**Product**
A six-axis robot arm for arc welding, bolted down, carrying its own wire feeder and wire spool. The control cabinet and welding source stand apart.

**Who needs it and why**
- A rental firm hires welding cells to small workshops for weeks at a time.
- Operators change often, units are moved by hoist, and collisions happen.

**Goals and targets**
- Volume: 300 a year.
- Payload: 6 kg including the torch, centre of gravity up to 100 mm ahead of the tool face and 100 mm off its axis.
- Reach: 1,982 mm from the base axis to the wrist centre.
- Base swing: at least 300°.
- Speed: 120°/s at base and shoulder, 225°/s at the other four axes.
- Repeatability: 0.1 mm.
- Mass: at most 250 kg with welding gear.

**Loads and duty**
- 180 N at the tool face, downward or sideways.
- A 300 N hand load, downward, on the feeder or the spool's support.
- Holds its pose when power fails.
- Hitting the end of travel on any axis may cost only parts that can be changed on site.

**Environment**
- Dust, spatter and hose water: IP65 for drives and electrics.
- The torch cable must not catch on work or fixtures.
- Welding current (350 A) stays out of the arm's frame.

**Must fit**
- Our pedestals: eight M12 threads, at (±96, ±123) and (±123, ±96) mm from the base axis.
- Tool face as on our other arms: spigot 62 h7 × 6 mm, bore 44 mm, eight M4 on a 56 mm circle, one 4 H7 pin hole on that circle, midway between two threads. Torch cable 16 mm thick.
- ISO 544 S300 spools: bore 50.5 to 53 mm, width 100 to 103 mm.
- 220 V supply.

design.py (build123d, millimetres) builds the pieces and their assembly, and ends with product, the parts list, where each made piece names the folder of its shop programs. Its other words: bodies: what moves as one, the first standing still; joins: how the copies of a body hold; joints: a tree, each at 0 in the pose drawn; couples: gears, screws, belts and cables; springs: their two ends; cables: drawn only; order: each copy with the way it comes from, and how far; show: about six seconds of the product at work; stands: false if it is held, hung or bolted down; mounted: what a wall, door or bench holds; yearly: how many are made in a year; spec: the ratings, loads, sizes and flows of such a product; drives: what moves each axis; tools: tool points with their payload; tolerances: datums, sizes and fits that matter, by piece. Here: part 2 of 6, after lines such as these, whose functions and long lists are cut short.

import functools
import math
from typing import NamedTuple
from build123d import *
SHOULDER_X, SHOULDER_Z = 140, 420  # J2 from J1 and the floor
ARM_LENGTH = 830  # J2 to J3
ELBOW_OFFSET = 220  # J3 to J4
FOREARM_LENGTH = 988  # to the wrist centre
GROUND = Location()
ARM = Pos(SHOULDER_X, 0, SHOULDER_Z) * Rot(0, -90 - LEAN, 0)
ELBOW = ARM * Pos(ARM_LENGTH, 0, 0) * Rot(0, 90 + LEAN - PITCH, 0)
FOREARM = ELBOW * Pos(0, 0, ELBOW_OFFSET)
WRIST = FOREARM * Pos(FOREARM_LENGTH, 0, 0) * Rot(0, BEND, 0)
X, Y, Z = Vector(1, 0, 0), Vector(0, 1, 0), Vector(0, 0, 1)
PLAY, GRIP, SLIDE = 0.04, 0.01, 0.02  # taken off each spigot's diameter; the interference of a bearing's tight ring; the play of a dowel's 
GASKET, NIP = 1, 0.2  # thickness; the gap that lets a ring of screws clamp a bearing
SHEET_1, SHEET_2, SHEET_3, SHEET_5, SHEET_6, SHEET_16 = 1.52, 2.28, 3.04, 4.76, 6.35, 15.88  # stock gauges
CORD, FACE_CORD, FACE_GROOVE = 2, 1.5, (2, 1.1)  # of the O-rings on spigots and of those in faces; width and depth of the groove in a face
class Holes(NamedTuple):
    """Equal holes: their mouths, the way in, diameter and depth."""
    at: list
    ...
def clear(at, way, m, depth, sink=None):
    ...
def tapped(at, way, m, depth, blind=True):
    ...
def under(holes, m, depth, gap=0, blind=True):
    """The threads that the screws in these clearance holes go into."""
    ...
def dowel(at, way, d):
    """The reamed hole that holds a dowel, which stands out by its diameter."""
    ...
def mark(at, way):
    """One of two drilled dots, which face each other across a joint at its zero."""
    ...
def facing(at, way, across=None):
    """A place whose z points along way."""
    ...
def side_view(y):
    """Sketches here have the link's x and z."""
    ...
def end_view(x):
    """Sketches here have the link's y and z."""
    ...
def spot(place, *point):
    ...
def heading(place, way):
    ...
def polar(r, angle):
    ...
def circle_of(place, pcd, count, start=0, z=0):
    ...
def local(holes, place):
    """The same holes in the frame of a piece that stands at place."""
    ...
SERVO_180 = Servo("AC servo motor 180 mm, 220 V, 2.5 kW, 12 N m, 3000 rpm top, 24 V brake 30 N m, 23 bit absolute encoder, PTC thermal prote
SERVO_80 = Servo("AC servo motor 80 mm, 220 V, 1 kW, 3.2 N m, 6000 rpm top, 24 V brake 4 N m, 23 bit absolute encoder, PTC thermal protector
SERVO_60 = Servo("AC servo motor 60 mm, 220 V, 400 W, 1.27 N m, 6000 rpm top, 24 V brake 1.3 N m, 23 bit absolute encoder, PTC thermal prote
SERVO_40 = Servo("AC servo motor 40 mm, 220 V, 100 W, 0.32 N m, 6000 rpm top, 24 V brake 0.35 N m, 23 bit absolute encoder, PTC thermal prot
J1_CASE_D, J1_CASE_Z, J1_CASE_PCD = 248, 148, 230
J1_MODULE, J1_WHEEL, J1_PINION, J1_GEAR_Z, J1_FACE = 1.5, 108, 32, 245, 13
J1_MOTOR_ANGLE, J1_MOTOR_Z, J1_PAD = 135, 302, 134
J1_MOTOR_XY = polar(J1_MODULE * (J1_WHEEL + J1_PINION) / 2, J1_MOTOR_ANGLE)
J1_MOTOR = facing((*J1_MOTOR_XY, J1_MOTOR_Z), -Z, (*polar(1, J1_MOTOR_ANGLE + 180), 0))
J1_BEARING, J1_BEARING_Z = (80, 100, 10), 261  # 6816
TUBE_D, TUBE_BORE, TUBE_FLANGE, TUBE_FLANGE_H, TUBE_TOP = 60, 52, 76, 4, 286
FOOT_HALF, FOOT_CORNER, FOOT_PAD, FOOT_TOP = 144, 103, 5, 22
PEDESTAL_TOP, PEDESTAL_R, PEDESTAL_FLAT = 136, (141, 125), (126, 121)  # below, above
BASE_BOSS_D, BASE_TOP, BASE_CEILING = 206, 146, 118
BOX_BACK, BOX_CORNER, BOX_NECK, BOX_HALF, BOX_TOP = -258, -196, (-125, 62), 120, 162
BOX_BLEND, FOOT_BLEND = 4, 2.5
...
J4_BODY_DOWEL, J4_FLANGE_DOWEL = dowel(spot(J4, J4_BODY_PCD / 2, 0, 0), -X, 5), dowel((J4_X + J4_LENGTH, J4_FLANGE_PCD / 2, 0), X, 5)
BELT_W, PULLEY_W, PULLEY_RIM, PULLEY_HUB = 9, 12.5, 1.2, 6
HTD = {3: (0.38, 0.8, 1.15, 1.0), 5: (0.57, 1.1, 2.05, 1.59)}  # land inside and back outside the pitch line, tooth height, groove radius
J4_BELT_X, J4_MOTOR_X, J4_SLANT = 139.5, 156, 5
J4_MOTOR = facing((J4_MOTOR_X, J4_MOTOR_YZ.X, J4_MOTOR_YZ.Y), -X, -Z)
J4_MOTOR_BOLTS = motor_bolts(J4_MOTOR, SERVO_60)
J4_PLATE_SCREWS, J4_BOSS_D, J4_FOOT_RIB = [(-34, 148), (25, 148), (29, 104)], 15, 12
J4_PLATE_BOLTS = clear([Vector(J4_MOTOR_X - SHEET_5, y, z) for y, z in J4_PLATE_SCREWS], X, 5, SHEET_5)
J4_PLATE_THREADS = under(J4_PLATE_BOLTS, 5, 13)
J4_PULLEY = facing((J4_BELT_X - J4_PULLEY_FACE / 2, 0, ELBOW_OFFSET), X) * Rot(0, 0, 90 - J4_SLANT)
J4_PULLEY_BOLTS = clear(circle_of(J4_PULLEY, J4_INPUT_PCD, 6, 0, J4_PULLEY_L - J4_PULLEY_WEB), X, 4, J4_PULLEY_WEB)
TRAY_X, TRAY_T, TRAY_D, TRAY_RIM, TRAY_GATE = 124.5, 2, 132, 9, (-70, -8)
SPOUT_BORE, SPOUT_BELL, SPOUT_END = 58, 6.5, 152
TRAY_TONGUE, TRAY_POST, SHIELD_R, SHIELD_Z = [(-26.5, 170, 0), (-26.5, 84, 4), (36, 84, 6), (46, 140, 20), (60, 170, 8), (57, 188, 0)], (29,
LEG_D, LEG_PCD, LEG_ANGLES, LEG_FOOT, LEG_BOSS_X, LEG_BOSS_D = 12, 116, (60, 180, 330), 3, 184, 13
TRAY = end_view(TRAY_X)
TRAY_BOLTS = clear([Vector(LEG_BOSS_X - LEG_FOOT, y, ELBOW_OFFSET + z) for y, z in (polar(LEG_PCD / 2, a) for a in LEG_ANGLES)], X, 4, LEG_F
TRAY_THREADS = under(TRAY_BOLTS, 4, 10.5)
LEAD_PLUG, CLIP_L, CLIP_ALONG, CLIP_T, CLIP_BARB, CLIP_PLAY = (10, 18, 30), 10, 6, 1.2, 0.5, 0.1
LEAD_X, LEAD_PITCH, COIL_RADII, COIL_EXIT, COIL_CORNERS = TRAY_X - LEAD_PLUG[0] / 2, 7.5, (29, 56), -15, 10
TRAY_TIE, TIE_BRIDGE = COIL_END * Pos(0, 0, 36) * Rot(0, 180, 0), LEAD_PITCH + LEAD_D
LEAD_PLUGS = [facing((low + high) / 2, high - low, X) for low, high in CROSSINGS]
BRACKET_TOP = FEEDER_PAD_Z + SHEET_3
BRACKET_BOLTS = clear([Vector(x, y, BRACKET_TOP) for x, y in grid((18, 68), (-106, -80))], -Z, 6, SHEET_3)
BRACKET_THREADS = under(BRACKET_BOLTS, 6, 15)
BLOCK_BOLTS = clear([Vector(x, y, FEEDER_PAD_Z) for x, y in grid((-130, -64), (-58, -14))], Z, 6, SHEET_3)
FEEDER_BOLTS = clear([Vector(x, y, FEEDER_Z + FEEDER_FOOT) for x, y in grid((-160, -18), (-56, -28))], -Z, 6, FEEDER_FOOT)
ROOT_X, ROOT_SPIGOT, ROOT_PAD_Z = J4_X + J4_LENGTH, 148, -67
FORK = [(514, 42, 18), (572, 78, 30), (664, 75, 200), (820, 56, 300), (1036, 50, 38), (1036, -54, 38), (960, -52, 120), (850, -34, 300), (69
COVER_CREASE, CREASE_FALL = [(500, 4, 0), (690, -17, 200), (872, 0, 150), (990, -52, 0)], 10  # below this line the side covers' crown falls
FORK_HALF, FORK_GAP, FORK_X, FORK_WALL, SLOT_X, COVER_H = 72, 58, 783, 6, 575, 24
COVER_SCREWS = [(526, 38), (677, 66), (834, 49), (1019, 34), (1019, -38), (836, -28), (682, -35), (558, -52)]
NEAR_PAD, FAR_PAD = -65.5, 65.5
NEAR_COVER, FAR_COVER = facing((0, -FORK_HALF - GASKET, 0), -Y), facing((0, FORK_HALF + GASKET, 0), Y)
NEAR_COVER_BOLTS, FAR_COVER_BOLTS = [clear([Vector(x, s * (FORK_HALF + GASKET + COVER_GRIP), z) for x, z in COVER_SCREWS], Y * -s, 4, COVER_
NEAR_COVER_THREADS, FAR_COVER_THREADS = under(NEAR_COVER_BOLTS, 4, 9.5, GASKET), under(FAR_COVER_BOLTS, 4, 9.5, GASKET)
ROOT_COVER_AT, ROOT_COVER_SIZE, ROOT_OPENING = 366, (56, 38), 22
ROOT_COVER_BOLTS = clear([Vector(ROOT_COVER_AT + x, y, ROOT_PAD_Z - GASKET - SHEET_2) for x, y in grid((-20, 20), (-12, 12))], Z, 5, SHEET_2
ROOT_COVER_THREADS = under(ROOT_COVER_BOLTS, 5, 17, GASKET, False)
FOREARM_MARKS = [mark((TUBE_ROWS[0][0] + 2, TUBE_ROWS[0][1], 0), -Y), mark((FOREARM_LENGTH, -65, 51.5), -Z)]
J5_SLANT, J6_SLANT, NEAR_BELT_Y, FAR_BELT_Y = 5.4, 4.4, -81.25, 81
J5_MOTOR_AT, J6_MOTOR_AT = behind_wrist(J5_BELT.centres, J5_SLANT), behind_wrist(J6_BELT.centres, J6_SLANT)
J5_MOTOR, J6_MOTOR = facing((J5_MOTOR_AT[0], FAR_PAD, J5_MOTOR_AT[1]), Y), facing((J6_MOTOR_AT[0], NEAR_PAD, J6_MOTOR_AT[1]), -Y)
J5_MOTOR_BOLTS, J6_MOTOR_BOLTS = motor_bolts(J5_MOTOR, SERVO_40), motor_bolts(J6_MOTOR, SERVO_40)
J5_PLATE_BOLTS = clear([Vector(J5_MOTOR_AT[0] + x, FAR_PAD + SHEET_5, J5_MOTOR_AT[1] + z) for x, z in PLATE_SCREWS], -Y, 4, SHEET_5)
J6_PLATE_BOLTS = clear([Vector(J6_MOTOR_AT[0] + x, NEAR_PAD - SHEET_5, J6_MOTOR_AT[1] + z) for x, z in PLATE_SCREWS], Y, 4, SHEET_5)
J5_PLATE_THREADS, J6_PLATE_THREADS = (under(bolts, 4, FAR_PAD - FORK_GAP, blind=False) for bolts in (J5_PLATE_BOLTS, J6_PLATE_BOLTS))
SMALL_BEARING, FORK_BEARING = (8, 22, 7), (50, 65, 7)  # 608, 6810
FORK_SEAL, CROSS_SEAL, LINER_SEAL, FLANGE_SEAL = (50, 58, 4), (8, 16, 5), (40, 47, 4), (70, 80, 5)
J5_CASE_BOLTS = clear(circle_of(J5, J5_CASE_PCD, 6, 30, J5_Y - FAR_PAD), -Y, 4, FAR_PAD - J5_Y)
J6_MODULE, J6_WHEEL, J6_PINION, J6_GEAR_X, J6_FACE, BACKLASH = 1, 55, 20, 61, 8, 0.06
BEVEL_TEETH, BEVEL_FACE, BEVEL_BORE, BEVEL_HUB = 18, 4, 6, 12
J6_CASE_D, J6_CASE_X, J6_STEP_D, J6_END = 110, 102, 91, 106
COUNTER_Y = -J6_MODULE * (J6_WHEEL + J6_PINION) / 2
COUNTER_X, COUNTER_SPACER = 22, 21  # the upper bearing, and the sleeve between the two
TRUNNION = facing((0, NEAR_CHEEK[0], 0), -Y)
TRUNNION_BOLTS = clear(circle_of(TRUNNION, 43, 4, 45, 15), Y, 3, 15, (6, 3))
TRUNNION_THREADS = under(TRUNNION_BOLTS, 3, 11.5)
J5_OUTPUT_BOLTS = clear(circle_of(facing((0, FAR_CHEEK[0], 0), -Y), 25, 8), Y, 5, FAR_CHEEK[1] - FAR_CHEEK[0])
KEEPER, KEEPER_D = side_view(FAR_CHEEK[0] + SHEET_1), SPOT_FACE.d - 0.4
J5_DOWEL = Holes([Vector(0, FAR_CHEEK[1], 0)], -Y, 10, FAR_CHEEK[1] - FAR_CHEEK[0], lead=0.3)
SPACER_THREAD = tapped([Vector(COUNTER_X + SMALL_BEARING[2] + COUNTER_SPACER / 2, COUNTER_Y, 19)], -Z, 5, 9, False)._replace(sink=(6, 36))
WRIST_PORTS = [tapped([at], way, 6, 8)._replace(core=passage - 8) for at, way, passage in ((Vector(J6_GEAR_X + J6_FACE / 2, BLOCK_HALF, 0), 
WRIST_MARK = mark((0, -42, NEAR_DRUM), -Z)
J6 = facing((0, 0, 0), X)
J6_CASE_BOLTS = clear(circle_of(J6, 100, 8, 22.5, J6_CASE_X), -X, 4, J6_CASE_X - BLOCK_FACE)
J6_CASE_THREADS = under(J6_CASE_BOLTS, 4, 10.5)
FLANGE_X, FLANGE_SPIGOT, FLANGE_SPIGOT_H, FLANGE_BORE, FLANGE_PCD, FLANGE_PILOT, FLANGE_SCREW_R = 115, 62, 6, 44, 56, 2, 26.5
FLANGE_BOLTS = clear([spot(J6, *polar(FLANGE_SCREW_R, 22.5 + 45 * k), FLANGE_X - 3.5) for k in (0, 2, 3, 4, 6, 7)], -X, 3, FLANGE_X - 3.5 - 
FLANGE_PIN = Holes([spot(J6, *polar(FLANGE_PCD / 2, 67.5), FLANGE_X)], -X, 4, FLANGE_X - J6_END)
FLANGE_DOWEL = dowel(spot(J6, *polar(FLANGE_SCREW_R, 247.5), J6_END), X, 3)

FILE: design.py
FLANGE_MARK = mark((J6_END + 1.5, 0, FLANGE_SEAL[0] / 2), -Z)
ADAPTER_D, ADAPTER_X, ADAPTER_END = 104, 112, 128
TOOL_DOWEL = dowel(FLANGE_PIN.at[0], X, FLANGE_PIN.d)  # the adapter holds the pin that slides into the flange's pin hole
BUSH_BORE, BUSH_X, BUSH_COLLAR = 36, 53, 47  # the liner that guards the torch cable in the flange and shuts the gear room
ADAPTER_BOLTS = clear(circle_of(J6, FLANGE_PCD, 8, 0, FLANGE_X + 9), -X, 4, 9, (8, 4))
TOOL_THREADS = under(ADAPTER_BOLTS, 4, FLANGE_X - J6_END, blind=False)
TORCH_BOLTS = clear(circle_of(J6, 80, 4, 45, ADAPTER_END + 14), -X, 5, 14, (9.5, 50))
TORCH_NOSE, NECK_KNEE, NECK_ANGLE, NECK_LENGTH, NOZZLE = 254, 317, 21, 98, 55

TORCH_CABLE_D = 16

# ---------------------------------------------------------------- where the small pieces stand, each in the frame of its link
CONNECTOR_PLATE, HATCH, ZERO_PLATE = PANEL * Pos(0, 0, GASKET), Pos(0, 0, HATCH_Z - GASKET - SHEET_2), end_view(ZERO_X)
DOG, HOLDER, RACK = end_view(DOG_X), Pos(HOLDER_X, HOLDER_Y, HOLDER_Z), side_view(RACK_Y + SHEET_6)
SPOOL, RETAINER = SPINDLE * Pos(0, 0, SPINDLE_COLLAR), SPINDLE * Pos(0, 0, RETAINER_Z)
SPRING, GUIDE = RETAINER * Pos(0, 0, RETAINER_T), Pos(*GUIDE_HOLE.at[0])
PINION_L, PINION_HUB, PINION_SCREW = 38, 40, 24
PINION = Pos(*J1_MOTOR_XY, J1_GEAR_Z) * Rot(0, 0, J1_MOTOR_ANGLE + 180)
HUB_COVER = J3_CARRIER * Pos(0, 0, -HUB_COVER_Y)
HUB_CAP = HUB_COVER * Pos(0, 0, SHEET_2)
ACCESS_COVER, J4_PLATE, BRACKET, BLOCK = side_view(ACCESS_Y - GASKET), end_view(J4_MOTOR_X - SHEET_5), Pos(0, 0, FEEDER_PAD_Z), Pos(0, 0, BRACKET_TOP)
ROOT_COVER = Pos(ROOT_COVER_AT, 0, ROOT_PAD_Z - GASKET - SHEET_2)
J4_UNIT = end_view(J4_X)
LINER = J4_UNIT * Pos(0, 0, J4_LENGTH)
J5_PLATE, J6_PLATE = facing((J5_MOTOR_AT[0], FAR_PAD + SHEET_5, J5_MOTOR_AT[1]), -Y), J6_MOTOR
J4_LINE, J5_LINE, J6_LINE = heading(J4_PULLEY, X), X.rotate(Axis.Y, J5_SLANT), X.rotate(Axis.Y, J6_SLANT)  # from each motor to the pulley that it drives
CROSS = facing((FOREARM_LENGTH, COUNTER_Y, 0), -Y, J6_LINE)  # its origin is the apex of the bevel gears
CROSS_END, CROSS_SHOULDER, CROSS_PIN, CROSS_TIP = COUNTER_Y - NEAR_BELT_Y + PULLEY_W / 2, 16.5, 13.5, 7
COUNTER = facing((0, COUNTER_Y, 0), X, -Y)
COUNTER_PIN, COUNTER_TIP = 16, 7
SPACER = COUNTER * Pos(0, 0, COUNTER_X + SMALL_BEARING[2])


def within(place, *groups):
    return [local(holes, place) for holes in groups]


def passing(holes, grip, depth):
    """The same screws pass through a second piece, which lies grip deep."""
    return holes._replace(at=[p + holes.way * grip for p in holes.at], depth=depth, sink=None)


# ---------------------------------------------------------------- the holes of each made piece, in its own frame
HOLES = {
    "Base": [FLOOR_HOLES, J1_CARRIER_BOLTS, HATCH_THREADS, PANEL_THREADS, J1_STOP_THREAD, ZERO_THREADS, BASE_PORT, EARTH_THREAD, HARNESS_THREADS, J1_CARRIER_DOWEL],
    "Turret": [J1_CASE_THREADS, J1_MOTOR_THREADS, J2_CASE_THREADS, J2_MOTOR_THREADS, TURRET_PORTS, J1_OUTLET, J1_VENT, J2_PORT, DOG_THREADS, HOLDER_THREADS, RACK_THREADS,
               J1_CASE_DOWEL, J2_CASE_DOWEL, *LIFT_THREADS, *J2_BUFFER_THREADS, J2_GAUGE],
    "Lower arm": [J2_CARRIER_BOLTS, J3_CARRIER_BOLTS, *ARM_PORTS, HUB_THREAD, *ARM_SERVICE, LOW_CLAMP_BOLT, TOP_CLAMP_BOLT, J2_CARRIER_DOWEL, J3_CARRIER_DOWEL, ARM_GAUGE, ARM_MARK],
    "Elbow housing": [J3_CASE_THREADS, J3_MOTOR_THREADS, J3_DRAIN, J3_STOP_THREAD, TOP_GLAND_THREADS, ACCESS_THREADS, ELBOW_COVER_THREADS, TOP_PAD_THREADS, J4_BODY_BOLTS, J4_PLATE_THREADS, TRAY_THREADS, BRACKET_THREADS,
                      J3_CASE_DOWEL, J4_BODY_DOWEL, ELBOW_MARK],
    "Forearm": [J4_FLANGE_THREADS, NEAR_COVER_THREADS, FAR_COVER_THREADS, J5_PLATE_THREADS, J6_PLATE_THREADS, J5_CASE_BOLTS, ROOT_COVER_THREADS, J4_FLANGE_DOWEL, *FOREARM_MARKS],
    "Wrist housing": [TRUNNION_THREADS, J5_OUTPUT_BOLTS, J5_DOWEL, SPACER_THREAD, J6_CASE_THREADS, *WRIST_PORTS, WRIST_MARK],
    "Dowel keeper": within(KEEPER, passing(J5_OUTPUT_BOLTS, 0, SHEET_1)),
    "Near cover": within(NEAR_COVER, NEAR_COVER_BOLTS),
    "Far cover": within(FAR_COVER, FAR_COVER_BOLTS),
    "Elbow cover": within(ELBOW_LID, ELBOW_COVER_BOLTS) + [TUBE_SEAL_SEAT, TUBE_HOLE, J3_ENTRY_HOLE],
    "Connector plate": within(CONNECTOR_PLATE, PANEL_BOLTS, under(PLUG_BOLTS, 4, SHEET_5, GASKET, False), under(LID_BOLTS, 4, SHEET_5, GASKET, False)),
    "Connector gasket": within(PANEL, passing(PANEL_BOLTS, SHEET_5, GASKET)),
    "Battery lid": within(LID, LID_BOLTS, STANDOFF_BOLTS),
    "Lid gasket": within(LID * Pos(0, 0, -GASKET), passing(LID_BOLTS, SHEET_2, GASKET), passing(STANDOFF_BOLTS, SHEET_2, GASKET)),
    "Battery board": within(BOARD, BOARD_BOLTS) + [CELL_PEGS],
    "Hatch": within(HATCH, HATCH_BOLTS),
    "Hatch gasket": within(HATCH * Pos(0, 0, SHEET_2), passing(HATCH_BOLTS, SHEET_2, GASKET)),
    "Fixed jaw": within(JAWS, HARNESS_BOLTS, under(JAW_BOLTS, 5, JAW_W, blind=False)),
    "Loose jaw": within(JAWS, JAW_BOLTS),
    "Zero plate": within(ZERO_PLATE, ZERO_BOLTS),
    "Stop dog": within(DOG, DOG_BOLTS),
    "Conduit holder": within(HOLDER, HOLDER_BOLTS, passing(LOW_GLAND_BOLTS, GLAND_FLANGE, SHEET_3), Holes([LOW_GLAND.position], Y, GLAND_SPIGOT + 0.5, SHEET_3)),
    "Spool bracket": within(RACK, RACK_BOLTS, SPINDLE_BOLTS, GUIDE_HOLE),
    "Spool spindle": within(SPINDLE, under(SPINDLE_BOLTS, 8, 16), STUD_THREAD, KEY_HOLE),
    "Spool retainer": RETAINER_HOLES,
    "J1 pinion": [tapped([Vector(PINION_HUB / 2, 0, PINION_SCREW)], -X, 6, 8, False)],
    "Hub cover": within(HUB_COVER, passing(HUB_BOLT, 2, SHEET_2)),
    "Access cover": within(ACCESS_COVER, ACCESS_BOLTS),
    "Access gasket": within(side_view(ACCESS_Y), passing(ACCESS_BOLTS, SHEET_2, GASKET), Holes([Vector(ACCESS_AT[0], ACCESS_Y, ACCESS_AT[1])], -Y, ACCESS_D, GASKET)),
    "J4 motor plate": within(J4_PLATE, under(J4_MOTOR_BOLTS, SERVO_60.screw, SHEET_5, blind=False), Holes([J4_MOTOR.position], -X, SERVO_60.pilot + 0.2, SHEET_5)),
    "J4 pulley": within(J4_PULLEY, J4_PULLEY_BOLTS),
    "Lead tray": within(TRAY, TRAY_BOLTS),
    "Feeder bracket": within(BRACKET, BRACKET_BOLTS, BLOCK_BOLTS),
    "Insulating block": within(BLOCK, under(BLOCK_BOLTS, 6, 14.5), under(FEEDER_BOLTS, 6, 13.5)),  # all blind: the only way from live to earth is down the block's side
    "Cable liner": within(LINER, LINER_BOLTS) + [LINER_SCREW],
    "Root cover": within(ROOT_COVER, ROOT_COVER_BOLTS),
    "Root gasket": within(ROOT_COVER * Pos(0, 0, SHEET_2), passing(ROOT_COVER_BOLTS, SHEET_2, GASKET)) + [Holes([Vector()], Z, ROOT_OPENING, GASKET)],
    "Wrist motor plate": within(J6_PLATE, under(J6_MOTOR_BOLTS, 4, SHEET_5, blind=False), Holes([J6_MOTOR.position], -Y, SERVO_40.pilot + 0.2, SHEET_5)),
    "Cross shaft": [Holes([Vector(BEVEL_BORE / 2, 0, CROSS_PIN)], -X, 2, BEVEL_BORE)],
    "Countershaft": [Holes([Vector(BEVEL_BORE / 2, 0, COUNTER_PIN)], -X, 2, BEVEL_BORE)],
    "Trunnion": within(TRUNNION, TRUNNION_BOLTS),
    "Tool flange": within(J6, FLANGE_BOLTS, TOOL_THREADS, FLANGE_PIN, FLANGE_DOWEL._replace(depth=FLANGE_X - J6_END, core=0), FLANGE_MARK),
    "Torch adapter": within(J6, ADAPTER_BOLTS, under(TORCH_BOLTS, 5, ADAPTER_END - ADAPTER_X, blind=False), TOOL_DOWEL._replace(depth=ADAPTER_END - FLANGE_X, core=0)),
}

# ---------------------------------------------------------------- screws, ISO 4762 12.9: link, holes, thread, length
SCREWS = {
    "J1 carrier screw": (GROUND, J1_CARRIER_BOLTS, 12, 45), "Hatch screw": (GROUND, HATCH_BOLTS, 5, 10), "Connector plate screw": (GROUND, PANEL_BOLTS, 5, 12),
    "Connector screw": (GROUND, PLUG_BOLTS, 4, 10), "Lid screw": (GROUND, LID_BOLTS, 4, 8), "Standoff screw": (GROUND, STANDOFF_BOLTS, 3, 8), "Board screw": (GROUND, BOARD_BOLTS, 3, 6),
    "J1 buffer screw": (GROUND, J1_STOP_BOLT, 8, 16), "Zero plate screw": (GROUND, ZERO_BOLTS, 4, 8), "Earth screw": (GROUND, EARTH_BOLT, 5, 8),
    "Jaw screw": (GROUND, JAW_BOLTS, 5, 25), "Harness clamp screw": (GROUND, HARNESS_HEADS, 6, 25),
    "J1 case screw": (GROUND, J1_CASE_BOLTS, 10, 80), "J1 motor screw": (GROUND, J1_MOTOR_BOLTS, 8, 25), "J2 case screw": (GROUND, J2_CASE_BOLTS, 10, 40),
    "J2 motor screw": (GROUND, J2_MOTOR_BOLTS, 12, 35), "J2 gear screw": (GROUND, gear_bolt(J2_MOTOR, SERVO_180), 10, 35), "Dog screw": (GROUND, DOG_BOLTS, 10, 30), "Holder screw": (GROUND, HOLDER_BOLTS, 6, 12),
    "Spool bracket screw": (GROUND, RACK_BOLTS, 8, 20), "Low gland screw": (GROUND, LOW_GLAND_BOLTS, 4, 16), "Spindle screw": (GROUND, SPINDLE_BOLTS, 8, 20),
    "J2 carrier screw": (ARM, J2_CARRIER_BOLTS, 12, 45), "J3 carrier screw": (ARM, J3_CARRIER_BOLTS, 8, 35), "Hub screw": (ARM, HUB_BOLT, 6, 16),
    "Low clamp screw": (ARM, LOW_CLAMP_BOLT, 6, 35), "Top clamp screw": (ARM, TOP_CLAMP_BOLT, 6, 16),
    "J3 case screw": (ELBOW, J3_CASE_BOLTS, 6, 30), "J3 motor screw": (ELBOW, J3_MOTOR_BOLTS, 6, 20), "J3 gear screw": (ELBOW, gear_bolt(J3_MOTOR, SERVO_80), 6, 20), "J3 buffer screw": (ELBOW, J3_STOP_BOLT, 10, 20),
    "Top gland screw": (ELBOW, TOP_GLAND_BOLTS, 4, 12), "Access screw": (ELBOW, ACCESS_BOLTS, 4, 10), "Elbow cover screw": (ELBOW, ELBOW_COVER_BOLTS, 4, 25),
    "J4 body screw": (ELBOW, J4_BODY_BOLTS, 5, 20), "J4 motor screw": (ELBOW, J4_MOTOR_BOLTS, 4, 12), "J4 plate screw": (ELBOW, J4_PLATE_BOLTS, 5, 16), "J4 pulley screw": (ELBOW, J4_PULLEY_BOLTS, 4, 16),
    "Tray screw": (ELBOW, TRAY_BOLTS, 4, 12), "Feeder bracket screw": (ELBOW, BRACKET_BOLTS, 6, 16), "Block screw": (ELBOW, BLOCK_BOLTS, 6, 16), "Feeder screw": (ELBOW, FEEDER_BOLTS, 6, 20),
    "J4 flange screw": (FOREARM, J4_FLANGE_BOLTS, 5, 25), "Liner screw": (FOREARM, LINER_BOLTS, 3, 10), "Root cover screw": (FOREARM, ROOT_COVER_BOLTS, 5, 12),
    "Near cover screw": (FOREARM, NEAR_COVER_BOLTS, 4, 20), "Far cover screw": (FOREARM, FAR_COVER_BOLTS, 4, 20), "J5 motor screw": (FOREARM, J5_MOTOR_BOLTS, 4, 10), "J6 motor screw": (FOREARM, J6_MOTOR_BOLTS, 4, 10),
    "J5 plate screw": (FOREARM, J5_PLATE_BOLTS, 4, 12), "J6 plate screw": (FOREARM, J6_PLATE_BOLTS, 4, 12), "J5 case screw": (FOREARM, J5_CASE_BOLTS, 4, 16),
    "Trunnion screw": (WRIST, TRUNNION_BOLTS, 3, 25), "J5 output screw": (WRIST, J5_OUTPUT_BOLTS, 5, 16), "J6 case screw": (WRIST, J6_CASE_BOLTS, 4, 25),
    "Flange screw": (WRIST, FLANGE_BOLTS, 3, 12), "Adapter screw": (WRIST, ADAPTER_BOLTS, 4, 16), "Torch screw": (WRIST, TORCH_BOLTS, 5, 25),
}


# ================================================================ sketches and features
def chamfered(profile):
    """The points (diameter, z) of a profile whose corners may name a chamfer: (diameter, z, chamfer)."""
    points = []
    for before, (d, z, *edge), after in zip(profile[-1:] + profile, profile, profile[1:] + profile[:1]):
        for other in (before, after) if edge else ():
            share = edge[0] / math.hypot((other[0] - d) / 2, other[1] - z)
            points.append((d + (other[0] - d) * share, z + (other[1] - z) * share))
        points += [] if edge else [(d, z)]
    return points


def half_section(profile):
    """The face that is revolved about z."""
    return Face(Wire.make_polygon([(d / 2, 0, z) for d, z in chamfered(profile)]))


def ring_groove(d, z, less=PLAY):
    """The four corners of an O-ring's groove in a spigot's profile, upward."""
    return [(d - less, z - 0.7 * CORD), (d - 1.5 * CORD, z - 0.7 * CORD), (d - 1.5 * CORD, z + 0.7 * CORD), (d - less, z + 0.7 * CORD)]


def face_groove(bore, z, into):
    """The four corners of the groove for an O-ring of this bore in a face at z, outward. into: the way along z that it is sunk."""
    (width, depth), middle = FACE_GROOVE, bore + FACE_CORD
    return [(middle - width, z), (middle - width, z + into * depth), (middle + width, z + into * depth), (middle + width, z)]


def barrel(place, profile):
    return place * Solid.revolve(half_section(profile), 360, Axis.Z)


def rod(at, way, d, length, end_d=None):
    return barrel(facing(at, way), [(0, 0), (d, 0), (end_d or d, length), (0, length)])


def block(xs, ys, zs):
    return Solid.make_box(xs[1] - xs[0], ys[1] - ys[0], zs[1] - zs[0], Plane((xs[0], ys[0], zs[0])))


def bends(corners):
    """For each corner (u, v, radius): its point, the ways in and out, and the angle that the outline turns there."""
    points = [Vector(c[0], c[1]) for c in corners]
    for before, here, after in zip(points[-1:] + points, points, points[1:] + points[:1]):
        a, b = (here - before).normalized(), (after - here).normalized()
        yield here, a, b, math.atan2(a.cross(b).Z, a.dot(b))


def outline(corners, place=GROUND):
    """A flat face through corners (u, v, radius), rounded."""
    spans = []
    for (here, a, b, turn), (_, _, r) in zip(bends(corners), corners):
        reach = r * math.tan(abs(turn) / 2)
        spans.append((here - a * reach, here + (b - a).normalized() * (r / math.cos(turn / 2) - r) if r else None, here + b * reach))
    edges = []
    for (start, middle, end), following in zip(spans, spans[1:] + spans[:1]):
        edges += [Edge.make_three_point_arc(start, middle, end)] if middle is not None else []
        edges.append(Edge.make_line(end, following[0]))
    return place * Face(Wire(edges))


def inset(corners, by):
    """The corners of the outline that runs parallel inside."""
    sense = math.copysign(1, sum(turn for *_, turn in bends(corners)))
    moved = []
    for (here, a, b, turn), (_, _, r) in zip(bends(corners), corners):
        p = here + Z.cross(a + b).normalized() * (sense * by / math.cos(turn / 2))
        moved.append((p.X, p.Y, r and max(r - by * sense * math.copysign(1, turn), 2)))
    return moved


def oblong(w, h, r, x=0, y=0):
    return [(x - w / 2, y - h / 2, r), (x + w / 2, y - h / 2, r), (x + w / 2, y + h / 2, r), (x - w / 2, y + h / 2, r)]


def tangent(a, ra, b, rb):
    """The two ends of the outer tangent on the left of the way from circle a to circle b."""
    a, b = Vector(a), Vector(b)
    side = (b - a).normalized().rotate(Axis.Z, math.degrees(math.acos((ra - rb) / (b - a).length)))
    return a + side * ra, b + side * rb


def egg(r, length, half, corner, place):
    """A circle drawn out along x to a blunt end."""
    p, q = tangent((0, 0), r, (length - corner, half - corner), corner)
    flip, tip = lambda v: Vector(v.X, -v.Y), Vector(length, half - corner)
    return place * Face(Wire([Edge.make_three_point_arc(flip(p), (-r, 0), p), Edge.make_line(p, q), Edge.make_tangent_arc(q, q - p, tip), Edge.make_line(tip, flip(tip)),
                              Edge.make_tangent_arc(flip(tip), -Y, flip(q)), Edge.make_line(flip(q), flip(p))]))


def sector(centre, radii, angles, corner=3):
    """The four corners between two radii and two angles."""
    return [(centre[0] + u, centre[1] + v, corner) for u, v in (polar(r, a) for r, a in zip(radii + radii[::-1], (angles[0],) * 2 + (angles[1],) * 2))]


def between(rows, x):
    """The row at x, on curves that pass through the given rows, level at both ends, and never overshoot."""
    k = min(max(sum(row[0] <= x for row in rows) - 1, 0), len(rows) - 2)
    rate = lambda i, j: (rows[i + 1][j] - rows[i][j]) / (rows[i + 1][0] - rows[i][0]) if 0 <= i < len(rows) - 1 else 0
    slope = lambda i, j: 2 * rate(i - 1, j) * rate(i, j) / (rate(i - 1, j) + rate(i, j)) if rate(i - 1, j) * rate(i, j) > 0 else 0
    h = rows[k + 1][0] - rows[k][0]
    t = (x - rows[k][0]) / h
    return [x] + [(1 + 2 * t) * (1 - t) ** 2 * rows[k][j] + t * (1 - t) ** 2 * h * slope(k, j) + t * t * (3 - 2 * t) * rows[k + 1][j] + t * t * (t - 1) * h * slope(k + 1, j) for j in range(1, len(rows[0]))]


def even(rows, count, start=None, end=None):
    start, end = start or rows[0][0], end or rows[-1][0]
    return [between(rows, start + (end - start) * k / (count - 1)) for k in range(count)]


def faceted(corners, edge=0):
    """The convex body between these corners, with its edges rounded."""
    spans = [(min(axis), max(axis)) for axis in zip(*corners)]
    with BuildPart() as body:
        ConvexPolyhedron([[v + edge * (low + high - 2 * v) / (high - low) for v, (low, high) in zip(corner, spans)] for corner in corners])
        if edge:
            offset(amount=edge, kind=Kind.ARC)
    return body.part


def drills(*groups):
    """What the tools take out for these groups of holes. Threads are plain at the major diameter."""
    tools = []
    for h in groups:
        mouth = [(h.d + 2 * h.lead, 0), (h.d, h.lead)] if h.lead else [(h.d, 0)]
        above = [(0, -h.sink[1]), (h.sink[0], -h.sink[1]), (h.sink[0], 0)] if h.sink else [(0, 0)]
        core = h.d - (h.pitch or 0.2)
        below = [(core, h.depth), (core, h.depth + h.core), (0, h.depth + h.core + 0.18 * core)] if h.core else [(0, h.depth)]
        tool = barrel(GROUND, above + mouth + [(h.d, h.depth)] + below)
        tools += [facing(p, h.way) * tool for p in h.at]
    return tools


def threads(*groups):
    return [{"male": False, "d": h.d, "pitch": h.pitch, "from": list(p), "to": list(p + h.way * h.depth)} for h in groups for p in h.at]


def flank(module, teeth, radius, backlash):
    """Half the angle that a 20 degree involute tooth takes up at this radius."""
    base = module * teeth / 2 * math.cos(math.radians(20))
    involute = lambda a: math.tan(a) - a
    return (math.pi / 2 - backlash / module) / teeth + involute(math.radians(20)) - involute(math.acos(min(base / radius, 1)))


def gear_face(module, teeth, z, backlash=BACKLASH):
    """A spur gear's outline, with a tooth on +x."""
    root, tip = module * (teeth / 2 - 1.25), module * (teeth / 2 + 1)
    foot = max(root, module * teeth / 2 * math.cos(math.radians(20)))
    edges = []
    for k in range(teeth):
        at = lambda r, side, step=0: Vector(*polar(r, math.degrees(2 * math.pi * (k + step) / teeth + side * flank(module, teeth, r, backlash))), z)
        radii = (foot, (foot + tip) / 2, tip)
        edges += [Edge.make_line(at(root, -1), at(foot, -1))] if foot > root else []
        edges += [Edge.make_three_point_arc(*(at(r, -1) for r in radii)), Edge.make_line(at(tip, -1), at(tip, 1)), Edge.make_three_point_arc(*(at(r, 1) for r in radii[::-1]))]
        edges += [Edge.make_line(at(foot, 1), at(root, 1))] if foot > root else []
        edges.append(Edge.make_line(at(root, 1), at(root, -1, 1)))
    return Face(Wire(edges))


def pulley_face(pitch, teeth, z):
    """An HTD pulley's outline, with a groove on +x."""
    land, _, height, groove = HTD[pitch]
    rim = pitch * teeth / (2 * math.pi) - land
    centre, mouth = rim - height - 0.1 + groove, math.sqrt(rim ** 2 - groove ** 2)
    edges = []
    for k in range(teeth):
        at = lambda u, v, step=0: Vector(u, v, z).rotate(Axis.Z, 360 * (k + step) / teeth)
        edges += [Edge.make_line(at(mouth, -groove), at(centre, -groove)), Edge.make_three_point_arc(at(centre, -groove), at(centre - groove, 0), at(centre, groove)),
                  Edge.make_line(at(centre, groove), at(mouth, groove)), Edge.make_three_point_arc(at(mouth, groove), at(rim, 0, 0.5), at(mouth, -groove, 1))]
    return Face(Wire(edges))


# ================================================================ base
def make_base_outside():
    side = [(FOOT_HALF, FOOT_CORNER, 8), (FOOT_CORNER, FOOT_HALF, 8), (-FOOT_CORNER, FOOT_HALF, 8), (BOX_CORNER, BOX_HALF + 1, 8), (BOX_BACK + 8, BOX_HALF + 1, 0)]
    foot = side + [(x, -y, r) for x, y, r in side[::-1]]
    pad = [(FOOT_HALF - 1, 72, 4), (FOOT_HALF - 1, FOOT_CORNER - 1, 8), (FOOT_CORNER - 1, FOOT_HALF - 1, 8), (72, FOOT_HALF - 1, 4), (72, 100, 4), (100, 72, 4)]
    back = BOX_BACK + (BOX_TOP - FOOT_PAD) * math.tan(math.radians(PANEL_SLOPE))
    plan = lambda x, less: [(x, -BOX_HALF + less, 0), (BOX_CORNER, -BOX_HALF + less, 10), (BOX_NECK[0], -BOX_NECK[1] + less, 10), (-100 - less, -BOX_NECK[1] + less, 0),
                            (-100 - less, BOX_NECK[1] - less, 0), (BOX_NECK[0], BOX_NECK[1] - less, 10), (BOX_CORNER, BOX_HALF - less, 10), (x, BOX_HALF - less, 0)]
    with BuildPart() as box:  # for the connectors
        loft([outline(plan(BOX_BACK, 0), Pos(0, 0, FOOT_PAD)), outline(plan(back, 5), Pos(0, 0, BOX_TOP))], ruled=True)
        fillet([edge for edge in box.faces().sort_by(Axis.Z)[-1].edges() if abs(edge.center().Y) > 1], BOX_BLEND)
    with BuildPart() as plate:
        loft([outline(foot, Pos(0, 0, FOOT_PAD)), outline(inset(foot, 0.8), Pos(0, 0, FOOT_TOP))], ruled=True)
        fillet([edge for edge in plate.faces().sort_by(Axis.Z)[-1].edges() if edge.center().X > BOX_BACK + 10], FOOT_BLEND)
    with BuildPart() as base:
        revolve(half_section([(0, FOOT_TOP - 4), (2 * PEDESTAL_R[0], FOOT_TOP - 4), (2 * PEDESTAL_R[1], PEDESTAL_TOP), (0, PEDESTAL_TOP)]), Axis.Z)
        loft([outline(oblong(2 * half, 2 * half, 0), Pos(0, 0, z)) for half, z in zip(PEDESTAL_FLAT, (FOOT_TOP - 4, PEDESTAL_TOP))], ruled=True, mode=Mode.INTERSECT)
        add(box.part)
        add(rod((0, 0, PEDESTAL_TOP), Z, J1_CASE_D + 8, 40, J1_CASE_D + 12), mode=Mode.SUBTRACT)  # the case and its screw heads turn here
        add(rod((0, 0, PEDESTAL_TOP), Z, BASE_BOSS_D + 1, BASE_TOP - PEDESTAL_TOP, BASE_BOSS_D))
        add(plate.part)
        fillet([edge for edge in base.edges().filter_by_position(Axis.Z, FOOT_TOP - 0.1, FOOT_TOP + 0.1) if edge.geom_type == GeomType.CIRCLE and edge.radius > 100], 3)
        for turn in range(0, 360, 90):
            loft([outline(pad, Rot(0, 0, turn) * Pos(0, 0, FOOT_PAD)), outline(inset(pad, 0.5), Rot(0, 0, turn))], ruled=True)
        loft([outline(inset(STOP_LUG, by), Pos(0, 0, z)) for by, z in ((0, BOX_TOP), (0.5, BOX_TOP + STOP_H))], ruled=True)
        add(block((112, ZERO_X), (-15, 15), (112, PEDESTAL_TOP)))  # boss of the zero mark and the drain
        add(block((J1_CASE_D / 2 + 1, ZERO_X), (-15, 15), (PEDESTAL_TOP, BASE_TOP)))
    return base.part


def make_base_room():
    sides = lambda x, half, low, high: [(x, y, z) for y in (-half, half) for z in (low, high)]
    with BuildPart() as room:
        revolve(half_section([(0, -25), (HATCH_OPENING, -25), (HATCH_OPENING, 28), (228, 34), (222, BASE_CEILING - 8), (206, BASE_CEILING), (TUBE_BORE + 2, BASE_CEILING), (TUBE_BORE + 2, 175), (0, 175)]), Axis.Z)
        add(faceted(sides(-236, 108, 15, 60) + sides(-226, 105, 15, 152) + sides(-201, 105, 15, 152) + sides(BOX_FRONT, 58, 15, 152), 5))
        add(block((STOP_X - 13, STOP_X + 13), (-BOX_HALF, BOX_HALF), (BOX_TOP - 24, BOX_TOP)), mode=Mode.SUBTRACT)  # rib under the stop
        add(rod(EARTH.position, PANEL_BOLTS.way, EARTH_BOSS, 12, EARTH_BOSS + 2), mode=Mode.SUBTRACT)
        extrude(outline(oblong(100, 84, 12, 0, 68), end_view(-150)), 60, X)
        extrude(outline(oblong(*PANEL_OPENING, 8), PANEL * Pos(0, 0, 30)), 58, PANEL_BOLTS.way)
    return room.part


def make_base():
    with BuildPart() as base:
        add(make_base_outside())
        add(make_base_room(), mode=Mode.SUBTRACT)
        add(drills(J1_CARRIER_SEAT, TUBE_SEAT, HATCH_SEAT), mode=Mode.SUBTRACT)
        add(drills(*HOLES["Base"]), mode=Mode.SUBTRACT)
        add(drills(BASE_DRAIN), mode=Mode.SUBTRACT)
    return base.part


# ================================================================ turret
def make_turret_outside():
    centre, toe = (SHOULDER_X, SHOULDER_Z), (TURRET_FRONT - 1, TURRET_Z + 9)
    chin, _ = tangent(centre, RING_D / 2 - 0.5, toe, 0)
    with BuildPart() as turret:
        extrude(outline(DECK, Pos(0, 0, TURRET_Z)), DECK_Z - TURRET_Z, Z)
        revolve(half_section([(0, DECK_Z - 2), (DOME_D + 6, DECK_Z - 2), (DOME_D, DECK_Z + 4), (DOME_D - 2, DOME_Z - 5), (DOME_D - 12, DOME_Z), (116, DOME_Z), (96, J1_MOTOR_Z), (0, J1_MOTOR_Z)]), Axis.Z)
        extrude(outline(oblong(J1_PAD, J1_PAD, 22), J1_MOTOR), J1_MOTOR_Z - DECK_Z + 12, -Z)  # seat of the J1 motor
        add(rod((SHOULDER_X, RING_FACE, SHOULDER_Z), Y, RING_D, RING_BACK - RING_FACE))
        extrude(outline([(*toe, 0), (chin.X, chin.Y, 0), (*centre, 0), (24, 366, 0), (62, 300, 40), (52, DOME_Z - 4, 0), (52, toe[1], 0)], side_view(RING_FACE + 3)), RING_BACK - RING_FACE - 4, Y)
        # the shroud under the J2 motor, and the sloping front wall that flares out to the deck
        extrude(outline([(*toe, 0), (chin.X, chin.Y, 0), (NOSE_X - 3, 372, 30), (NOSE_X - 3, 460, 8), (240, 460, 0), (170, 330, 0), (118, 262, 0), (118, toe[1], 0)], side_view(RING_BACK - 2)), SHROUD_BACK - RING_BACK + 2, Y)
        add(faceted([(x - back, y, z + rise) for x, y, z in ((*toe[:1], 64, toe[1]), (chin.X, SHROUD_BACK, chin.Y), (*toe[:1], 10, toe[1]), (chin.X, 10, chin.Y)) for back, rise in ((0.5, 0), (12, 12))]))
        add(faceted([(toe[0] - 0.5, -128, toe[1]), (toe[0] - 0.5, -128, DECK_Z), (toe[0] - 14, -128, DECK_Z), (toe[0] - 14, -128, toe[1]), (190, -109, 277), (178, -109, 291), (190, -96, 277), (178, -96, 291), (toe[0] - 0.5, -96, toe[1]), (toe[0] - 14, -96, DECK_Z)]))
        extrude(outline(oblong(SHROUD_BACK + 80, 96, 8, (SHROUD_BACK - 80) / 2 - 0.5, 413), end_view(NOSE_X)), 24, -X)  # flat nose
        add(rod(J2_MOTOR.position, Y, SHROUD_BORE + 4, 110), mode=Mode.SUBTRACT)
        add(block((TURRET_FRONT - 16, DOG_X), (-46, 46), (TURRET_Z, DOG_Z + 13)))  # seat of the stop dog
        add(block((DOG_X, NOSE_X), (-46, 46), (TURRET_Z, DOG_Z + 13)), mode=Mode.SUBTRACT)
        for face, side in EARS:
            reach = (EAR_RADII[1], EAR_RADII[1], RING_D / 2 + 2)
            loft([outline(sector(centre, (EAR_RADII[0], r), (face, face + side * EAR_ANGLE), 2), side_view(y)) for r, y in zip(reach, EAR_Y)], ruled=True)
        extrude(outline(oblong(36, 38, 4, SHOULDER_X, LIFT_THREADS[0].at[0].Y), Pos(0, 0, RING_PAD_Z)), 10, -Z)  # pad on the ring
        extrude(outline(oblong(GAUGE_BLOCK, 20, 2, SHOULDER_X, SHOULDER_Z + GAUGE_R - 2), side_view(RING_FACE)), GAUGE_BLOCK, Y)
        add([rod((x, y, LIFT_Z), -Z, LIFT_BOSS, LIFT_Z - DECK_Z + 2, LIFT_BOSS + 2) for x, y in LIFT_AT])
        extrude(outline(oblong(HOLDER_W + 2, HOLDER_FOOT + 6, 4, HOLDER_X, HOLDER_Y - HOLDER_FOOT / 2), Pos(0, 0, HOLDER_Z)), HOLDER_Z - DECK_Z + 2, -Z)
        extrude(outline(oblong(96, 68, 6, -77, 248), side_view(RACK_Y)), 40, -Y)  # pad of the spool bracket
    return turret.part


def make_turret_room():
    with BuildPart() as room:
        revolve(half_section([(0, TURRET_Z - 20), (178, TURRET_Z - 20), (178, J1_BEARING_Z - 4), (170, J1_BEARING_Z), (90, J1_BEARING_Z), (90, J1_BEARING_Z + 11), (66, J1_BEARING_Z + 11), (66, 320), (0, 320)]), Axis.Z)
        add(barrel(J1_MOTOR, [(0, -20), (100, -20), (100, 14), (96, 22), (66, 40), (60, J1_MOTOR_Z - J1_GEAR_Z + 4), (0, J1_MOTOR_Z - J1_GEAR_Z + 4)]))
        add(barrel(J2_SEAT, [(0, -70), (106, -70), (106, -32), (160, -32), (172, -26), (172, -13), (200, -13), (200, 3), (238, 3), (238, 40), (0, 40)]))
        extrude(outline([(70, DOME_Z + 2, 4), (160, 262, 4), (186, 290, 4), (140, 282, 130), (76, 296, 4)], side_view(RING_BACK + 2)), 60, -Y)  # pocket under the ring
    return room.part


def make_turret():
    with BuildPart() as turret:
        add(make_turret_outside())
        add(make_turret_room(), mode=Mode.SUBTRACT)
        add(drills(J1_CASE_SEAT, J1_BEARING_SEAT, J1_SEAL_SEAT, ENTRY_SEAT, J1_MOTOR_SEAT, J2_FLANGE_SEAT, J2_BODY_SEAT, J2_MOTOR_SEAT), mode=Mode.SUBTRACT)
        add(drills(*HOLES["Turret"]), mode=Mode.SUBTRACT)
    return turret.part


# ================================================================ lower arm
def arm_corners(outer, face, half):
    side = [(outer, face, 12), (outer + 26, half - 2, 24), (ARM_PARTING, half, 0), (ARM_INSIDE, half - 0.6, 7)]
    return side + [(y, -z, r) for y, z, r in side[::-1]]


def make_lower_arm_outside():
    sections = [outline(arm_corners(*row[1:]), end_view(row[0])) for row in even(ARM_ROWS, 15)]
    start, end, half, depth = ARM_FLUTE
    flute = []
    for k, (x, outer, face, _) in enumerate(even(ARM_ROWS, 9, start, end)):
        floor = outer + (depth if 0 < k < 8 else -1)
        flute.append(outline([(floor, face - half - 8, 0), (floor - 6, face - half + 8, 0), (floor - 6, half - face - 8, 0), (floor, half - face + 8, 0)], end_view(x)))
    start, end, y, depth = ARM_NOTCH
    notch = [(start - 6, -110, 0), (start + 3, depth - ARM_ROWS[0][3], 3), (end - 3, depth - ARM_ROWS[0][3], 3), (end + 6, -110, 0)]
    with BuildPart() as arm:
        loft(sections)
        for row, turn in ((ARM_ROWS[0], 1), (ARM_ROWS[-1], -1)):  # the two hubs
            corners = arm_corners(*row[1:])[:4]
            revolve(outline([(y, -turn * z, r) for y, z, r in corners] + [(ARM_INSIDE, 0, 0), (row[1], 0, 0)], end_view(row[0])), Axis((row[0], 0, 0), Y), 180)
        loft(flute, mode=Mode.SUBTRACT)
        loft([outline(inset(notch, by), side_view(level)) for by, level in ((0, y), (-0.3, ARM_INSIDE + 1))], ruled=True, mode=Mode.SUBTRACT)
        for x, radii, angles, top in LUGS:
            lug = sector((x, 0), radii, angles)
            loft([outline(inset(lug, (ARM_PARTING - top) / 35), side_view(ARM_PARTING)), outline(lug, side_view(top))], ruled=True)
        add([rod((x, y, z), -Y, 17, 50, 21) for x, z, y in ARM_SCOOPS], mode=Mode.SUBTRACT)
    return arm.part

def make_lower_arm_room():
    rows = even(ARM_ROWS, 12, 88, ARM_LENGTH - 52)
    rows[-1][2:] = [34, 52]
    with BuildPart() as room:
        loft([outline(inset(arm_corners(*row[1:]), ARM_WALL), end_view(row[0])) for row in rows])
        for (r, length, half, corner), floor, place in ((LOW_POCKET, LOW_FLOOR, J2_CARRIER), (TOP_POCKET, TOP_FLOOR, J3_CARRIER)):
            loft([egg(r + more, length + more, half + more, corner + more, place * Pos(0, 0, -y)) for more, y in ((0, floor + 2), (3, -290))], ruled=True)
            add(rod(spot(place, 0, 0, -floor - 3), -Y, 2 * r - 4, 3), mode=Mode.SUBTRACT)  # the screws' seat
        add(rod((ARM_LENGTH, TOP_FLOOR, 0), -Y, 24, TOP_FLOOR - HUB_COVER_Y, 22), mode=Mode.SUBTRACT)  # post of the hub cover
        add(block(LUG_RIB[0], (LUG_RIB[1], ARM_INSIDE), (-100, 100)), mode=Mode.SUBTRACT)
    return room.part


def make_lower_arm():
    with BuildPart() as arm:
        add(make_lower_arm_outside())
        add(make_lower_arm_room(), mode=Mode.SUBTRACT)
        add(drills(J2_RELIEF, J3_RELIEF), mode=Mode.SUBTRACT)
        add(drills(J2_CARRIER_SEAT, J3_CARRIER_SEAT), mode=Mode.SUBTRACT)
        add(drills(*HOLES["Lower arm"]), mode=Mode.SUBTRACT)
    return arm.part


# ================================================================ elbow
HEAD = [(y, ELBOW_OFFSET + z, 16) for y, z in ((HEAD_HALF, -HEAD_FLAT), (HEAD_HALF, HEAD_FLAT), (HEAD_FLAT, HEAD_HALF), (-HEAD_FLAT, HEAD_HALF), (-HEAD_HALF, HEAD_FLAT), (-HEAD_HALF, -HEAD_FLAT), (-HEAD_FLAT, -HEAD_HALF), (HEAD_FLAT, -HEAD_HALF))]


def make_elbow_outside():
    axis = facing((0, 0, ELBOW_OFFSET), X)
    with BuildPart() as elbow:
        extrude(outline(HEAD, end_view(HEAD_BACK + 3)), HEAD_FRONT - HEAD_BACK - 3, X)
        add(barrel(axis, [(0, HEAD_BACK), (200, HEAD_BACK), (200, HEAD_FRONT - 21), (2 * HEAD_HALF - 1, HEAD_FRONT), (0, HEAD_FRONT)]), mode=Mode.INTERSECT)
        add(faceted(CHIN, 5))
        add(faceted(NECK, 3))
        add(faceted(NECK_BOX, 3))
        extrude(outline([(120, PLATFORM_Z - 4, 0), (150, PLATFORM_Z - 4, 0), (150, PLATFORM_Z + 26, 0)], side_view(-73)), 9, Y)  # gusset from the neck to the chin
        extrude(outline(SHELF, side_view(-68)), 62, Y)
        add(barrel(J3_SEAT, [(0, 0), (J3_BOSS_D - 4, 0), (J3_BOSS_D, -2), (J3_BOSS_D, J3_FACE - J3_BACK + 3), (J3_BOSS_D - 4, J3_FACE - J3_BACK + 2), (116, J3_FACE - J3_BACK + 2), (116, J3_FACE - J3_BACK), (0, J3_FACE - J3_BACK)]))
        extrude(outline(ELBOW_COVER, end_view(HEAD_BACK)), 4, X)  # rim for the cover
        add(rod((BUFFER_AT[0], J3_FACE, BUFFER_AT[1]), Y, 34, 36, 38))
        add(rod(GLAND_AT, Y, GLAND_D + 3, 16, GLAND_D + 12))
        add(rod(GLAND_AT, -Y, GLAND_D + 4, 20, GLAND_D + 8), mode=Mode.SUBTRACT)
        extrude(outline(oblong(74, 50, 8, 43, -93), Pos(0, 0, FEEDER_PAD_Z)), FEEDER_PAD_Z - PLATFORM_Z + 4, -Z)
        extrude(outline(ACCESS_PAD, side_view(ACCESS_Y)), 24, Y)
        extrude(outline(oblong(80, 58, 6, 198, 0), Pos(0, 0, TOP_PAD_Z)), 10, -Z)
    return elbow.part


def make_elbow_room():
    axis = facing((0, 0, ELBOW_OFFSET), X)
    with BuildPart() as room:
        add(faceted(CHIN_ROOM, 4))
        add(rod((ACCESS_AT[0], ACCESS_Y - 5, ACCESS_AT[1]), Y, ACCESS_D, ACCESS_DEPTH + 5))
        add(rod((J4_WALL_X, 0, ELBOW_OFFSET), X, 2 * HEAD_HALF + 1, 100), mode=Mode.SUBTRACT)  # the wall round the J4 mouth
        extrude(outline(inset(HEAD, ELBOW_WALL), end_view(HEAD_BACK + 14)), J4_WALL_X - HEAD_BACK - 14, X)
        extrude(outline(inset(ELBOW_COVER, 10.5), end_view(HEAD_BACK - 5)), 21, X)
        add([rod((HEAD_BACK, y, z), X, 11, 15) for y, z in ELBOW_COVER_SCREWS], mode=Mode.SUBTRACT)
        # bosses of the motor plate: the upper two have a rib to the wall; the lowest stands on a rib from the thick floor, which feeds it
        *upper, (low_y, low_z) = J4_PLATE_SCREWS
        ribs = [(sorted((y, math.copysign(HEAD_HALF, y))), (z - 4, z + 4)) for y, z in upper] + [((low_y - J4_FOOT_RIB / 2, low_y + J4_FOOT_RIB / 2), (CHIN_FLOOR - 1, low_z))]
        for (y, z), rib in zip(J4_PLATE_SCREWS, ribs):
            add([rod((J4_MOTOR_X, y, z), X, J4_BOSS_D, 42), block((J4_MOTOR_X + 3, J4_MOTOR_X + 40), *rib)], mode=Mode.SUBTRACT)
        add([rod(at, X, LEG_BOSS_D, J4_WALL_X - LEG_BOSS_X + 1) for at in TRAY_THREADS.at], mode=Mode.SUBTRACT)  # bosses of the lead tray
        add(barrel(axis, [(0, J4_WALL_X - 5), (J4_WALL_BORE, J4_WALL_X - 5), (J4_WALL_BORE, J4_X + 4), (132, J4_X + 4), (140, J4_X + 8), (144, HEAD_FRONT + 5), (0, HEAD_FRONT + 5)]))
        extrude(outline(oblong(*CHIN_POCKET[2:], 5, *CHIN_POCKET[:2]), Pos(0, 0, CHIN_FLOOR - 7)), 50, -Z)
        add(rod(GLAND_AT - Y * 5, Y, GLAND_BORE, 26))
        add([faceted(NECK_POCKET, 4), faceted(BOX_ROOM, 4)])
        add(barrel(J3_SEAT, [(0, 5), (122, 5), (122, -32), (100, -32), (100, -44), (62, -48), (62, -80), (0, -80)]))
    return room.part


def make_elbow_housing():
    with BuildPart() as elbow:
        add(make_elbow_outside())
        add(make_elbow_room(), mode=Mode.SUBTRACT)
        add(drills(J3_BODY_SEAT, J3_MOTOR_SEAT, J4_SEAT, J4_MOUTH, SPLITTER_SEAT), mode=Mode.SUBTRACT)
        add(drills(*HOLES["Elbow housing"]), mode=Mode.SUBTRACT)
    return elbow.part


TRAY_AXIS, SPOUT_L, LEG_L, POST_L = Pos(0, ELBOW_OFFSET), SPOUT_END - TRAY_X, LEG_BOSS_X - TRAY_X, J4_MOTOR_X - SHEET_5 - TRAY_X
SHIELD_H, TRAY_DRAFT = SHIELD_R + 6, 1
TRAY_LEAN = math.tan(math.radians(TRAY_DRAFT))
SPOUT_INSIDE = [(SPOUT_BORE / 2, SPOUT_L, 0), (SPOUT_BORE / 2 + TRAY_LEAN * SPOUT_L, 0, SPOUT_BELL)]
SHIELD_OUTSIDE = [(TRAY_TONGUE[0][0] + 1, 0, 0), (TRAY_TONGUE[0][0] - SHIELD_R + TRAY_LEAN * SHIELD_H, 0, SHIELD_R), (TRAY_TONGUE[0][0] - SHIELD_R, SHIELD_H, 0)]
# the four clips stand on the floor; the barb of each points along its y
CLIPS = [TRAY.inverse() * plug * Pos(LEAD_PLUG[0] / 2, side * LEAD_PLUG[1] / 2, CLIP_ALONG) * facing((0, 0, 0), -X, Z * -side) for plug in LEAD_PLUGS for side in (1, -1)]


def tray_pin(at, d, length):
    """A drafted round of diameter d at its end."""
    x, y, _ = at
    return rod((x, y, 0), Z, d + 2 * TRAY_LEAN * length, length, d)


def tray_hollows():
    """The insides of the legs and of the post."""
    return [tray_pin(at, LEG_D - 2 * TRAY_T, LEG_L - LEG_FOOT) for at in HOLES["Lead tray"][0].at] + [tray_pin(TRAY_POST, TRAY_POST[2] - 2 * TRAY_T, POST_L - TRAY_T)]


def shield_slice(corners):
    """The part of this section that lies between the shield's drafted ends."""
    (low, high), by = SHIELD_Z, TRAY_LEAN * SHIELD_H
    return extrude(outline(corners, side_view(low)), high - low, Y, mode=Mode.PRIVATE) & extrude(outline([(low, 0, 0), (high, 0, 0), (high - by, SHIELD_H, 0), (low + by, SHIELD_H, 0)], end_view(0)), TRAY_D, -X, mode=Mode.PRIVATE)


def clip_slice(corners, place):
    """The part of this section that lies between a clip's drafted ends."""
    half, h = CLIP_L / 2, LEAD_PLUG[0] + 3
    ends = [(-half - TRAY_LEAN * TRAY_T, -TRAY_T, 0), (half + TRAY_LEAN * TRAY_T, -TRAY_T, 0), (half - TRAY_LEAN * h, h, 0), (TRAY_LEAN * h - half, h, 0)]
    return place * (extrude(outline(corners, end_view(0)), CLIP_L, both=True, mode=Mode.PRIVATE) & extrude(outline(ends, side_view(0)), CLIP_L, both=True, mode=Mode.PRIVATE))


def clip_windows():
    """The floor is open under each barb."""
    h = LEAD_PLUG[0] + CLIP_PLAY
    return [clip_slice([(-CLIP_PLAY - TRAY_LEAN * (h + TRAY_T), -TRAY_T, 0), (CLIP_BARB + 1.5, -TRAY_T, 0), (CLIP_BARB + 0.6, h, 0), (-CLIP_PLAY, h, 0)], place) for place in CLIPS]


def make_lead_tray():
    """Moulded along z. The leads lie on z = 0; the belt runs above it."""
    rim, spout, lean = TRAY_D / 2, SPOUT_BORE / 2 + TRAY_T, TRAY_LEAN * TRAY_RIM
    section = [(rim - lean, -TRAY_RIM, 0), (rim, 0, 0), (rim, TRAY_T, 0), (spout + TRAY_LEAN * (SPOUT_L - TRAY_T), TRAY_T, SPOUT_BELL - TRAY_T), (spout, SPOUT_L, 0), *SPOUT_INSIDE,
               (rim - TRAY_T, 0, 0), (rim - TRAY_T + lean, -TRAY_RIM, 0)]
    (foot, *_), (heel, *_), (tip, *_) = SHIELD_OUTSIDE
    shield = [*SHIELD_OUTSIDE, (tip + TRAY_T, SHIELD_H, 0), (heel + TRAY_T, TRAY_T, SHIELD_R - TRAY_T), (foot, TRAY_T, 0)]
    h, back = LEAD_PLUG[0] + CLIP_PLAY, -CLIP_PLAY - CLIP_T - 0.2
    clip = [(0, -1, 0), (0, h, 0), (CLIP_BARB, h, 0), (CLIP_BARB, h + 0.4, 0), (back + 0.8, h + 2, 0), (back, h + 2, 0), (back - TRAY_LEAN * (h + 3), -1, 0)]
    with BuildPart() as tray:
        revolve(outline(section, TRAY_AXIS * side_view(0)), Axis(TRAY_AXIS.position, Z))
        extrude(outline(sector((0, ELBOW_OFFSET), (spout, TRAY_D), TRAY_GATE, 0)), TRAY_RIM + 1, -Z, taper=-3, mode=Mode.SUBTRACT)  # the coil leaves the rim here
        extrude(outline(TRAY_TONGUE), TRAY_T, Z)
        add(shield_slice(shield))  # it leads the two leads round the motor's pulley
        add([tray_pin(at, LEG_D, LEG_L) for at in HOLES["Lead tray"][0].at])
        add(tray_pin(TRAY_POST, TRAY_POST[2], POST_L))  # it rests on the motor plate
        add([clip_slice(clip, place) for place in CLIPS])
        add(tray_hollows() + clip_windows() + drills(*HOLES["Lead tray"]), mode=Mode.SUBTRACT)
        for side in (1, -1):  # slots for the tie
            slot = oblong(TIE_T + 1, TRAY_T + 2, 0, side * (TIE_BRIDGE + TIE_T + 1) / 2, TRAY_X + TRAY_T / 2 - LEAD_X)
            extrude(outline(slot, TRAY.inverse() * TRAY_TIE), TIE_W / 2 + 0.5, both=True, mode=Mode.SUBTRACT)
    return tray.part


# ================================================================ cast covers
def facet(crease, height):
    """What falls away on the outer side of a crease in a crown of this height."""
    (start, *_), (end, out, _) = crease[0], crease[-1]
    down = Vector(0, math.copysign(1, out), -math.tan(math.radians(CREASE_FALL)))
    return Solid.extrude(outline([*crease, (end, 2 * out, 0), (start, 2 * out, 0)], Pos(Z * height - down * 5)), down * 75)


def make_cover_outside(corners, height, slope, screws, bosses, crease, stock=0):
    """Its rim lies on z = 0; the casting has stock under it."""
    with BuildPart() as cover:
        loft([outline(inset(corners, by), Pos(0, 0, z)) for by, z in ((-0.04 * stock, -stock), (0.4, COVER_SKIRT), (slope, height))], ruled=True)
        fillet(cover.faces().sort_by(Axis.Z)[-1].edges(), 5)
        if crease:
            add(facet(crease, height), mode=Mode.SUBTRACT)
        for x, y, d, rise in bosses:
            add(rod((x, y, height), Z, d + 1, rise, d))
    return cover.part


def make_cover_blank(corners, height, slope, screws, bosses, crease, stock=0):
    """A shell with a sloping edge and a boss for each screw."""
    with BuildPart() as room:
        loft([outline(inset(corners, by), Pos(0, 0, z)) for by, z in ((COVER_WALL + 1, -4), (COVER_WALL + 1.5, COVER_SKIRT - 2), (slope + 2, height - COVER_WALL))], ruled=True)
        fillet(room.faces().sort_by(Axis.Z)[-1].edges(), 3)
        if crease:
            add(facet(crease, height - COVER_WALL - 0.2), mode=Mode.SUBTRACT)
        add([rod((x, y, -5), Z, 14, height + 5, 16) for x, y in screws], mode=Mode.SUBTRACT)
    with BuildPart() as cover:
        add(make_cover_outside(corners, height, slope, screws, bosses, crease, stock))
        add(room.part, mode=Mode.SUBTRACT)
    return cover.part


def flipped(points, u=1, v=1):
    return [(u * p[0], v * p[1], *p[2:]) for p in points]


NEAR_SHELL = (FORK, COVER_H, 12, COVER_SCREWS, [], COVER_CREASE)
FAR_SHELL = (flipped(FORK, v=-1), COVER_H, 12, flipped(COVER_SCREWS, v=-1), [], flipped(COVER_CREASE, v=-1))
ELBOW_SHELL = (flipped(ELBOW_COVER, u=-1), ELBOW_COVER_H, 11, flipped(ELBOW_COVER_SCREWS, u=-1), [TUBE_SEAL_BOSS], None)
